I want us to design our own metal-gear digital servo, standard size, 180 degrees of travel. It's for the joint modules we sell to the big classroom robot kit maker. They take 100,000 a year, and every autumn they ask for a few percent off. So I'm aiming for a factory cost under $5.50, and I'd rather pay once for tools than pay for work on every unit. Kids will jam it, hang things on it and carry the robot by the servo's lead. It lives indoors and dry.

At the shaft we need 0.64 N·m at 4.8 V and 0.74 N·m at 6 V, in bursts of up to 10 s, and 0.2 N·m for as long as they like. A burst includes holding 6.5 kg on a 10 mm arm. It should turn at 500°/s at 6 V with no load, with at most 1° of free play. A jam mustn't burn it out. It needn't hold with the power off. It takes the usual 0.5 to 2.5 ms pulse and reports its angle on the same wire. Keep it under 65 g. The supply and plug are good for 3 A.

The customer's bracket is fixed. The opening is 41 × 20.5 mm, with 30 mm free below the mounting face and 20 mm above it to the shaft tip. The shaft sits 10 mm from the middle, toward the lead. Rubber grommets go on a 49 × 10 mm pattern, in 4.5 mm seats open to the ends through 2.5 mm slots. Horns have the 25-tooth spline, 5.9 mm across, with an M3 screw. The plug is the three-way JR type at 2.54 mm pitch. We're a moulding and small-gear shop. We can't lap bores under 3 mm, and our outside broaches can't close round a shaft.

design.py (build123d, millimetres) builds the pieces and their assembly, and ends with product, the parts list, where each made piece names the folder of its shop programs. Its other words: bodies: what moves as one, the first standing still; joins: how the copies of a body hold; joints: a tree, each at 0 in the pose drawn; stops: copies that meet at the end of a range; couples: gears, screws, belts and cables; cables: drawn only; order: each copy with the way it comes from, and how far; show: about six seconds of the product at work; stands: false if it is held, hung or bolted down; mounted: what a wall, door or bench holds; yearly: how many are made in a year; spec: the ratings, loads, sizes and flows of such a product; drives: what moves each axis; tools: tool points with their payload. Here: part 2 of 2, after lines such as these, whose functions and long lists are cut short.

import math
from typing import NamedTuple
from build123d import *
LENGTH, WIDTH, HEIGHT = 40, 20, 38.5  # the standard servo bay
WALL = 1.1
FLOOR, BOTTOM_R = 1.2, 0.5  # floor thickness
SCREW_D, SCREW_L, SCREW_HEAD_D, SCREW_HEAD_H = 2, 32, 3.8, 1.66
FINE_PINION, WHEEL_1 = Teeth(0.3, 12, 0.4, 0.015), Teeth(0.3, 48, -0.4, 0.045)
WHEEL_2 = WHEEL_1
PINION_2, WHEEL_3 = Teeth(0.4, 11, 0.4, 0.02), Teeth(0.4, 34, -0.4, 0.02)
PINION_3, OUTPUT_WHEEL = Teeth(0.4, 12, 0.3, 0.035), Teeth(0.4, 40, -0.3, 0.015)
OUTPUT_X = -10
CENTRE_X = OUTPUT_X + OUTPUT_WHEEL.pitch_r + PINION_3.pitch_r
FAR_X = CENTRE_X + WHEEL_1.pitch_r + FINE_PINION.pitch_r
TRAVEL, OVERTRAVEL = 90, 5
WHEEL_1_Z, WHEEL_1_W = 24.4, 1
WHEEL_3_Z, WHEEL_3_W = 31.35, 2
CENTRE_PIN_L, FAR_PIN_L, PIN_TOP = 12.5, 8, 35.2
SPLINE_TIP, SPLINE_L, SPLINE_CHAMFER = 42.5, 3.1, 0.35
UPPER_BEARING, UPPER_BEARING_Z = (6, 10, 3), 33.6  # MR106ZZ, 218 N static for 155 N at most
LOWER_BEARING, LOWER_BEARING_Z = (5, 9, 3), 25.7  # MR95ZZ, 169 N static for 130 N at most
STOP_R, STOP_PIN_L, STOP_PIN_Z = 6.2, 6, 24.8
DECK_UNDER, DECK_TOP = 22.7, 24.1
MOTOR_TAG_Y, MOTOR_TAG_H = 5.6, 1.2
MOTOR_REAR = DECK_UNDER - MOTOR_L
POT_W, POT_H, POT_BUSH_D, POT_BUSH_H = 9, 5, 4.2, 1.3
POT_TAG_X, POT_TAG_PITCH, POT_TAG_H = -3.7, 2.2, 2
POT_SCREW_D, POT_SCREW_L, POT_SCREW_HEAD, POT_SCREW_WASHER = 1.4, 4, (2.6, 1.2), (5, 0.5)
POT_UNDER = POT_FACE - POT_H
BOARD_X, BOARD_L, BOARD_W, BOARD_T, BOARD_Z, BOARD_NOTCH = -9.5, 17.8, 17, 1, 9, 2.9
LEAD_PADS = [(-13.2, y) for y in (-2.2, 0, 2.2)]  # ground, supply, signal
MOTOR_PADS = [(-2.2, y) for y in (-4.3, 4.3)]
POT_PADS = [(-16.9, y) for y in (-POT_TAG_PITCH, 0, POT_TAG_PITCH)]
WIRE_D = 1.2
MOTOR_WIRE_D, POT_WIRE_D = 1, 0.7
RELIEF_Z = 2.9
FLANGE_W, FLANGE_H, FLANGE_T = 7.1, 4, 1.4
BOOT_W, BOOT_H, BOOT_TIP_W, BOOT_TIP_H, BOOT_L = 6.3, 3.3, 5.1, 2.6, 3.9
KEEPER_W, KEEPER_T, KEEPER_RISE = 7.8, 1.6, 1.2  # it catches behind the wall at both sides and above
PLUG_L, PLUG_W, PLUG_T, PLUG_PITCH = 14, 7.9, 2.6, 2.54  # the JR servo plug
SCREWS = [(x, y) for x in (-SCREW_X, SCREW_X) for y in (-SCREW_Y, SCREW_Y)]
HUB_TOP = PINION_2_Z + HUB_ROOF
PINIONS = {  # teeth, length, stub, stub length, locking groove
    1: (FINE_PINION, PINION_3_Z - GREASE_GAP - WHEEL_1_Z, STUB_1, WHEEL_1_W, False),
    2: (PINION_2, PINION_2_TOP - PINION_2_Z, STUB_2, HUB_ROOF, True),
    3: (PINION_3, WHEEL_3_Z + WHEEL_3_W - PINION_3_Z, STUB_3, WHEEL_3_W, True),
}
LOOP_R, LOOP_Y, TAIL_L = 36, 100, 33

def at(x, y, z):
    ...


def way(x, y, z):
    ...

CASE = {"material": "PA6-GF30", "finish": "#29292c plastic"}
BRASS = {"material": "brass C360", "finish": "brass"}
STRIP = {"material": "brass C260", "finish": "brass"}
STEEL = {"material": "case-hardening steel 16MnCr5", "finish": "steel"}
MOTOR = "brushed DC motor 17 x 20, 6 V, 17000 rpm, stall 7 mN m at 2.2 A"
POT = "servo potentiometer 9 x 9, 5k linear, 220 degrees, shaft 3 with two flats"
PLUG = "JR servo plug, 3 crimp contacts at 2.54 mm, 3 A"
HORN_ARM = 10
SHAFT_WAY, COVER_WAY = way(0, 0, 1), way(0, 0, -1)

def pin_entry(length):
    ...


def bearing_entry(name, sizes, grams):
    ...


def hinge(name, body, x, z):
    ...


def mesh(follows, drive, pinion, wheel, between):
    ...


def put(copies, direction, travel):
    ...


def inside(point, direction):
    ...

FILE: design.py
def lead_wire(k, colour):
    """From its pad through the strain relief to its contact in the plug."""
    (pad_x, pad_y), y, keeper, tip = LEAD_PADS[k + 1], k * WIRE_D, KEEPER_T + WALL - LENGTH / 2, -LENGTH / 2 - FLANGE_T - BOOT_L
    low = PLUG_T / 2
    return {"d": WIRE_D, "finish": colour, "through": [
        inside((pad_x, pad_y, BOARD_Z - BOARD_T), (0, 0, -1)),
        inside((keeper, y, RELIEF_Z), (-1, 0, 0)),
        inside((tip + 0.3, y, RELIEF_Z), (-1, 0, 0)),
        inside((tip - 4.4, y, RELIEF_Z - 1.9), (-1, 0, -0.65)),
        ["case", (y, LOOP_R, 2 * LOOP_R - 2), (0, 1, 0.2)],
        ["case", (y, LOOP_Y, 2 * LOOP_R + low), (0, 1, 0)],
        ["case", (y, LOOP_Y + LOOP_R, LOOP_R + low), (0, 0, -1)],
        ["case", (y, LOOP_Y, low), (0, -1, 0)],
        ["case", (k * PLUG_PITCH, LOOP_Y - TAIL_L, low), (0, -1, 0)],
        ["case", (k * PLUG_PITCH, LOOP_Y - TAIL_L - 4.5, low), (0, -1, 0)],
    ]}


def motor_wire(pad):
    """From a tag along the floor of the cover, then up to its pad."""
    (x, y), z, bend = pad, (FLOOR + MOTOR_REAR) / 2, 4 * MOTOR_WIRE_D
    return {"d": MOTOR_WIRE_D, "finish": "red plastic", "through": [
        inside((FAR_X - 0.15, math.copysign(MOTOR_TAG_Y, y), z), (-1, 0, 0)),
        inside((x + bend, y, z), (-1, 0, 0)),
        inside((x, y, z + bend), (0, 0, 1)),
        inside((x, y, BOARD_Z - BOARD_T), (0, 0, 1)),
    ]}


def pot_wire(pad, colour):
    """A service loop of 31 mm, folded between potentiometer and board; it lets the board hang outside the case."""
    (x, y), tag, bend = pad, OUTPUT_X + POT_TAG_X, 3.1 * POT_WIRE_D
    upper, fold = POT_UNDER - POT_TAG_H / 2, OUTPUT_X + POT_W / 2 + bend / 2
    lower = upper - 2 * bend
    return {"d": POT_WIRE_D, "finish": colour, "through": [
        inside((tag, y, upper), (1, 0, 0)),
        inside((fold, y, upper), (1, 0, 0)),
        inside((fold + bend, y, upper - bend), (0, 0, -1)),
        inside((fold, y, lower), (-1, 0, 0)),
        inside((x + lower - BOARD_Z, y, lower), (-1, 0, 0)),
        inside((x, y, BOARD_Z), (0, 0, -1)),
    ]}


product = {
    "name": "Metal-gear digital servo, standard size, 180 degrees",
    "yearly": 100000,
    "pieces": {
        "Middle case": {"folder": "middle_case", **CASE},
        "Top case": {"folder": "top_case", **CASE},
        "Bottom cover": {"folder": "bottom_cover", **CASE},
        "Case screw": {"bought": f"TAPPING {SCREW_D}x{SCREW_L}", "finish": "nickel"},
        "Motor": {"bought": MOTOR, "material": "steel", "finish": "zinc steel", "grams": 18},
        "Motor shaft": {"bought": MOTOR, "material": "steel", "finish": "steel", "grams": 0.3},
        "Motor pinion": {"folder": "motor_pinion", **BRASS},
        "Centre pin": pin_entry(CENTRE_PIN_L),
        "Deck bush": {"folder": "deck_bush", **BRASS},
        "Top bush": {"folder": "top_bush", **BRASS},
        "Far pin": pin_entry(FAR_PIN_L),
        "Wheel 1": {"folder": "wheel_1", **STRIP},
        "Pinion 1": {"folder": "pinion_1", **STEEL},
        "Wheel 2": {"folder": "wheel_2", **BRASS},
        "Pinion 2": {"folder": "pinion_2", **STEEL},
        "Wheel 3": {"folder": "wheel_3", **STRIP},
        "Pinion 3": {"folder": "pinion_3", **STEEL},
        "Output gear": {"folder": "output_gear", **BRASS},
        "Stop pin": pin_entry(STOP_PIN_L),
        "Lower bearing inner": bearing_entry("MR95ZZ", LOWER_BEARING, 0.2),
        "Lower bearing outer": bearing_entry("MR95ZZ", LOWER_BEARING, 0.4),
        "Upper bearing inner": bearing_entry("MR106ZZ", UPPER_BEARING, 0.25),
        "Upper bearing outer": bearing_entry("MR106ZZ", UPPER_BEARING, 0.5),
        "Potentiometer": {"bought": POT, "material": "PBT", "finish": "black plastic", "grams": 1.1},
        "Potentiometer shaft": {"bought": POT, "material": "brass", "finish": "brass", "grams": 0.6},
        "Potentiometer coupling": {"folder": "potentiometer_coupling", "material": "acetal (POM)", "finish": "white plastic"},
        "Potentiometer screw": {"bought": f"thread-forming washer-head screw {POT_SCREW_D} x {POT_SCREW_L}", "material": "steel", "finish": "zinc steel",
                                "threads": [{"male": True, "d": POT_SCREW_D, "pitch": -0.5, "from": [0, 0, 0], "to": [0, 0, -POT_SCREW_L]}]},
        "Control board": {"folder": "control_board", "material": "FR4", "finish": "green plastic"},
        "Strain relief": {"folder": "strain_relief", "material": "TPE", "finish": "black rubber"},
        "Plug": {"bought": PLUG, "material": "PA6", "finish": "black plastic", "grams": 0.25},
        "Plug contact": {"bought": PLUG, "material": "phosphor bronze", "finish": "gold", "grams": 0.08},
        "Top label": {"folder": "top_label", "material": "PET", "finish": "#15151c plastic"},
        "Side label": {"folder": "side_label", "material": "PET", "finish": "clear"},
        "Inspection sticker": {"folder": "inspection_sticker", "material": "PET", "finish": "white plastic"},
    },
    "bodies": {
        "case": ["Middle case-1"],
        "output": ["Output gear-1", "Stop pin-1", "Lower bearing outer-1", "Upper bearing inner-1", "Potentiometer coupling-1", "Potentiometer shaft-1"],
        "gear 3": ["Wheel 3-1", "Pinion 3-1"],
        "gear 2": ["Wheel 2-1", "Pinion 2-1"],
        "gear 1": ["Wheel 1-1", "Pinion 1-1"],
        "rotor": ["Motor shaft-1", "Motor pinion-1"],
    },
    "joins": [
        ["Motor pinion-1", "Motor shaft-1", "press"],
        *[[f"Pinion {n}-1", f"Wheel {n}-1", "press"] for n in PINIONS],
        ["Centre pin-1", "Deck bush-1", "press"],
        ["Deck bush-1", "Middle case-1", "press"],
        ["Top bush-1", "Top case-1", "press"],
        ["Stop pin-1", "Output gear-1", "press"],
        ["Lower bearing outer-1", "Output gear-1", "press"],
        ["Potentiometer coupling-1", "Output gear-1", "press"],
        ["Motor-1", "Middle case-1", "glue"],
        ["Top label-1", "Top case-1", "glue"],
        ["Side label-1", "Middle case-1", "glue"],
        ["Inspection sticker-1", "Middle case-1", "glue"],
        ["Inspection sticker-1", "Bottom cover-1", "glue"],
    ],
    "joints": [
        {**hinge("output", "output", OUTPUT_X, UPPER_BEARING_Z), "range": [-TRAVEL, TRAVEL]},
        hinge("gear 3", "gear 3", CENTRE_X, WHEEL_3_Z),
        hinge("gear 2", "gear 2", FAR_X, HUB_TOP),
        hinge("gear 1", "gear 1", CENTRE_X, WHEEL_1_Z + WHEEL_1_W),
        hinge("rotor", "rotor", FAR_X, DECK_UNDER),
    ],
    # The range is the controller's; the hard stops lie just beyond it.
    "stops": [{"joint": "output", "at": side * (TRAVEL + OVERTRAVEL), "between": ["Stop pin-1", "Middle case-1"]} for side in (-1, 1)],
    "couples": [
        mesh("gear 3", "output", PINION_3, OUTPUT_WHEEL, ["Pinion 3-1", "Output gear-1"]),
        mesh("gear 2", "gear 3", PINION_2, WHEEL_3, ["Pinion 2-1", "Wheel 3-1"]),
        mesh("gear 1", "gear 2", FINE_PINION, WHEEL_2, ["Pinion 1-1", "Wheel 2-1"]),
        mesh("rotor", "gear 1", FINE_PINION, WHEEL_1, ["Motor pinion-1", "Wheel 1-1"]),
    ],
    # The output gives 0.64 N m or more at 4.8 V, and 0.77 or more at 6 V, limited to 2 A; without load it turns 60 degrees within 0.14 s and 0.12 s.
    # Both are held for 10 s at most; then the controller cuts back to 0.7 A, the lasting 0.24 N m (1.3 W in the winding).
    "drives": [{"joint": "output", "by": ["Motor-1", "Motor shaft-1"], "rated": 0.64, "peak": 0.74, "speed": 500, "brake": False}],
    "tools": [{"on": "Output gear-1", "at": at(OUTPUT_X, HORN_ARM, SPLINE_TIP), "payload_kg": 6.5}],
    # Servo supply, 4.8 to 6 V from the receiver, 2 A at stall and 2.5 A peak: plug (3 A), red and brown 26 AWG wires, J1 on the board.
    # Motor: H-bridge Q1 to Q4 on that supply, through J2 and two red wires. It drives, brakes or coasts; U1 reads shunt R6 and chops the current at 2 A.
    # Logic rail, 3.3 V, 10 mA from regulator U2 (16 V in at most): controller U1, and the potentiometer through J3 and three wires; its wiper goes to U1's converter.
    # Command pulse and angle read-back: orange wire to U1. There is no holding brake or stop button; the host cuts the supply.
    "cables": [
        *[lead_wire(k, colour) for k, colour in ((-1, "#5a3430 plastic"), (0, "#d8142c plastic"), (1, "#f58a1f plastic"))],
        *[motor_wire(pad) for pad in MOTOR_PADS],
        *[pot_wire(pad, colour) for pad, colour in zip(POT_PADS, ("red plastic", "white plastic", "blue plastic"))],
    ],
    "order": [
        {"put": ["Middle case-1"]},
        # Potentiometer, lead and motor wires are soldered to the board on the bench. The board hangs outside on its loop while the two screws go in.
        put(["Potentiometer-1", "Potentiometer shaft-1"], COVER_WAY, 30),
        put(["Potentiometer screw-1", "Potentiometer screw-2"], COVER_WAY, 22),
        {"group": "centre pin", "steps": [{"put": ["Deck bush-1"]}, put(["Centre pin-1"], SHAFT_WAY, 4)]},
        put(["@centre pin"], SHAFT_WAY, 10),
        {"group": "motor", "steps": [{"put": ["Motor-1", "Motor shaft-1"]}, put(["Motor pinion-1"], SHAFT_WAY, 5)]},
        put(["@motor"], COVER_WAY, 26),
        # The motor's tags stand clear of the case, and take their wires once the board is in.
        put(["Control board-1"], COVER_WAY, 10),
        # Pins and teeth are greased; the potentiometer is set to mid travel before the output gear goes on.
        put(["Far pin-1"], SHAFT_WAY, 10),
        {"group": "gear 1", "steps": [{"put": ["Wheel 1-1"]}, put(["Pinion 1-1"], SHAFT_WAY, 4)]},
        put(["@gear 1"], SHAFT_WAY, 14),
        {"group": "gear 2", "steps": [{"put": ["Wheel 2-1"]}, put(["Pinion 2-1"], SHAFT_WAY, 4)]},
        put(["@gear 2"], SHAFT_WAY, 14),
        {"group": "output", "steps": [{"put": ["Output gear-1"]}, put(["Stop pin-1"], SHAFT_WAY, 18), put(["Potentiometer coupling-1"], COVER_WAY, 6),
                                      put(["Lower bearing outer-1", "Lower bearing inner-1"], COVER_WAY, 6)]},
        put(["@output"], SHAFT_WAY, 14),
        {"group": "gear 3", "steps": [{"put": ["Wheel 3-1"]}, put(["Pinion 3-1"], COVER_WAY, 4)]},
        put(["@gear 3"], SHAFT_WAY, 18),
        put(["Upper bearing inner-1", "Upper bearing outer-1"], SHAFT_WAY, 12),
        {"group": "top", "steps": [{"put": ["Top case-1"]}, put(["Top bush-1"], COVER_WAY, 12)]},
        put(["@top"], SHAFT_WAY, 20),
        # The relief already hangs on the lead, which is soldered to the board before that goes in
        put(["Strain relief-1"], COVER_WAY, 6),
        put(["Bottom cover-1"], COVER_WAY, 10),
        put([f"Case screw-{n}" for n in range(1, len(SCREWS) + 1)], COVER_WAY, 34),
        put(["Top label-1"], SHAFT_WAY, 8),
        put(["Side label-1"], way(0, 1, 0), 5),
        put(["Inspection sticker-1"], way(1, 0, 0), 1),
        put(["Plug-1", "Plug contact-1", "Plug contact-2", "Plug contact-3"], (0, 0, 1), 10),
    ],
    "show": [
        {"move": {"output": TRAVEL}, "seconds": 1.2},
        {"move": {"output": -TRAVEL}, "seconds": 2},
        {"move": {"output": TRAVEL / 2}, "seconds": 1.4},
        {"move": {"output": -TRAVEL / 3}, "seconds": 0.8},
        {"move": {"output": 0}, "seconds": 0.6},
    ],
    "spec": {"grams": 56, "volts": 6, "loads": [
        {"joint": "output", "newton_metres": 0.74},
        {"on": "Output gear-1", "newtons": 74, "way": way(1, 0, 0), "at": at(OUTPUT_X, 0, SPLINE_TIP - SPLINE_L / 2)},
    ]},
    "stands": False,
    "mounted": ["Top case-1"],
}
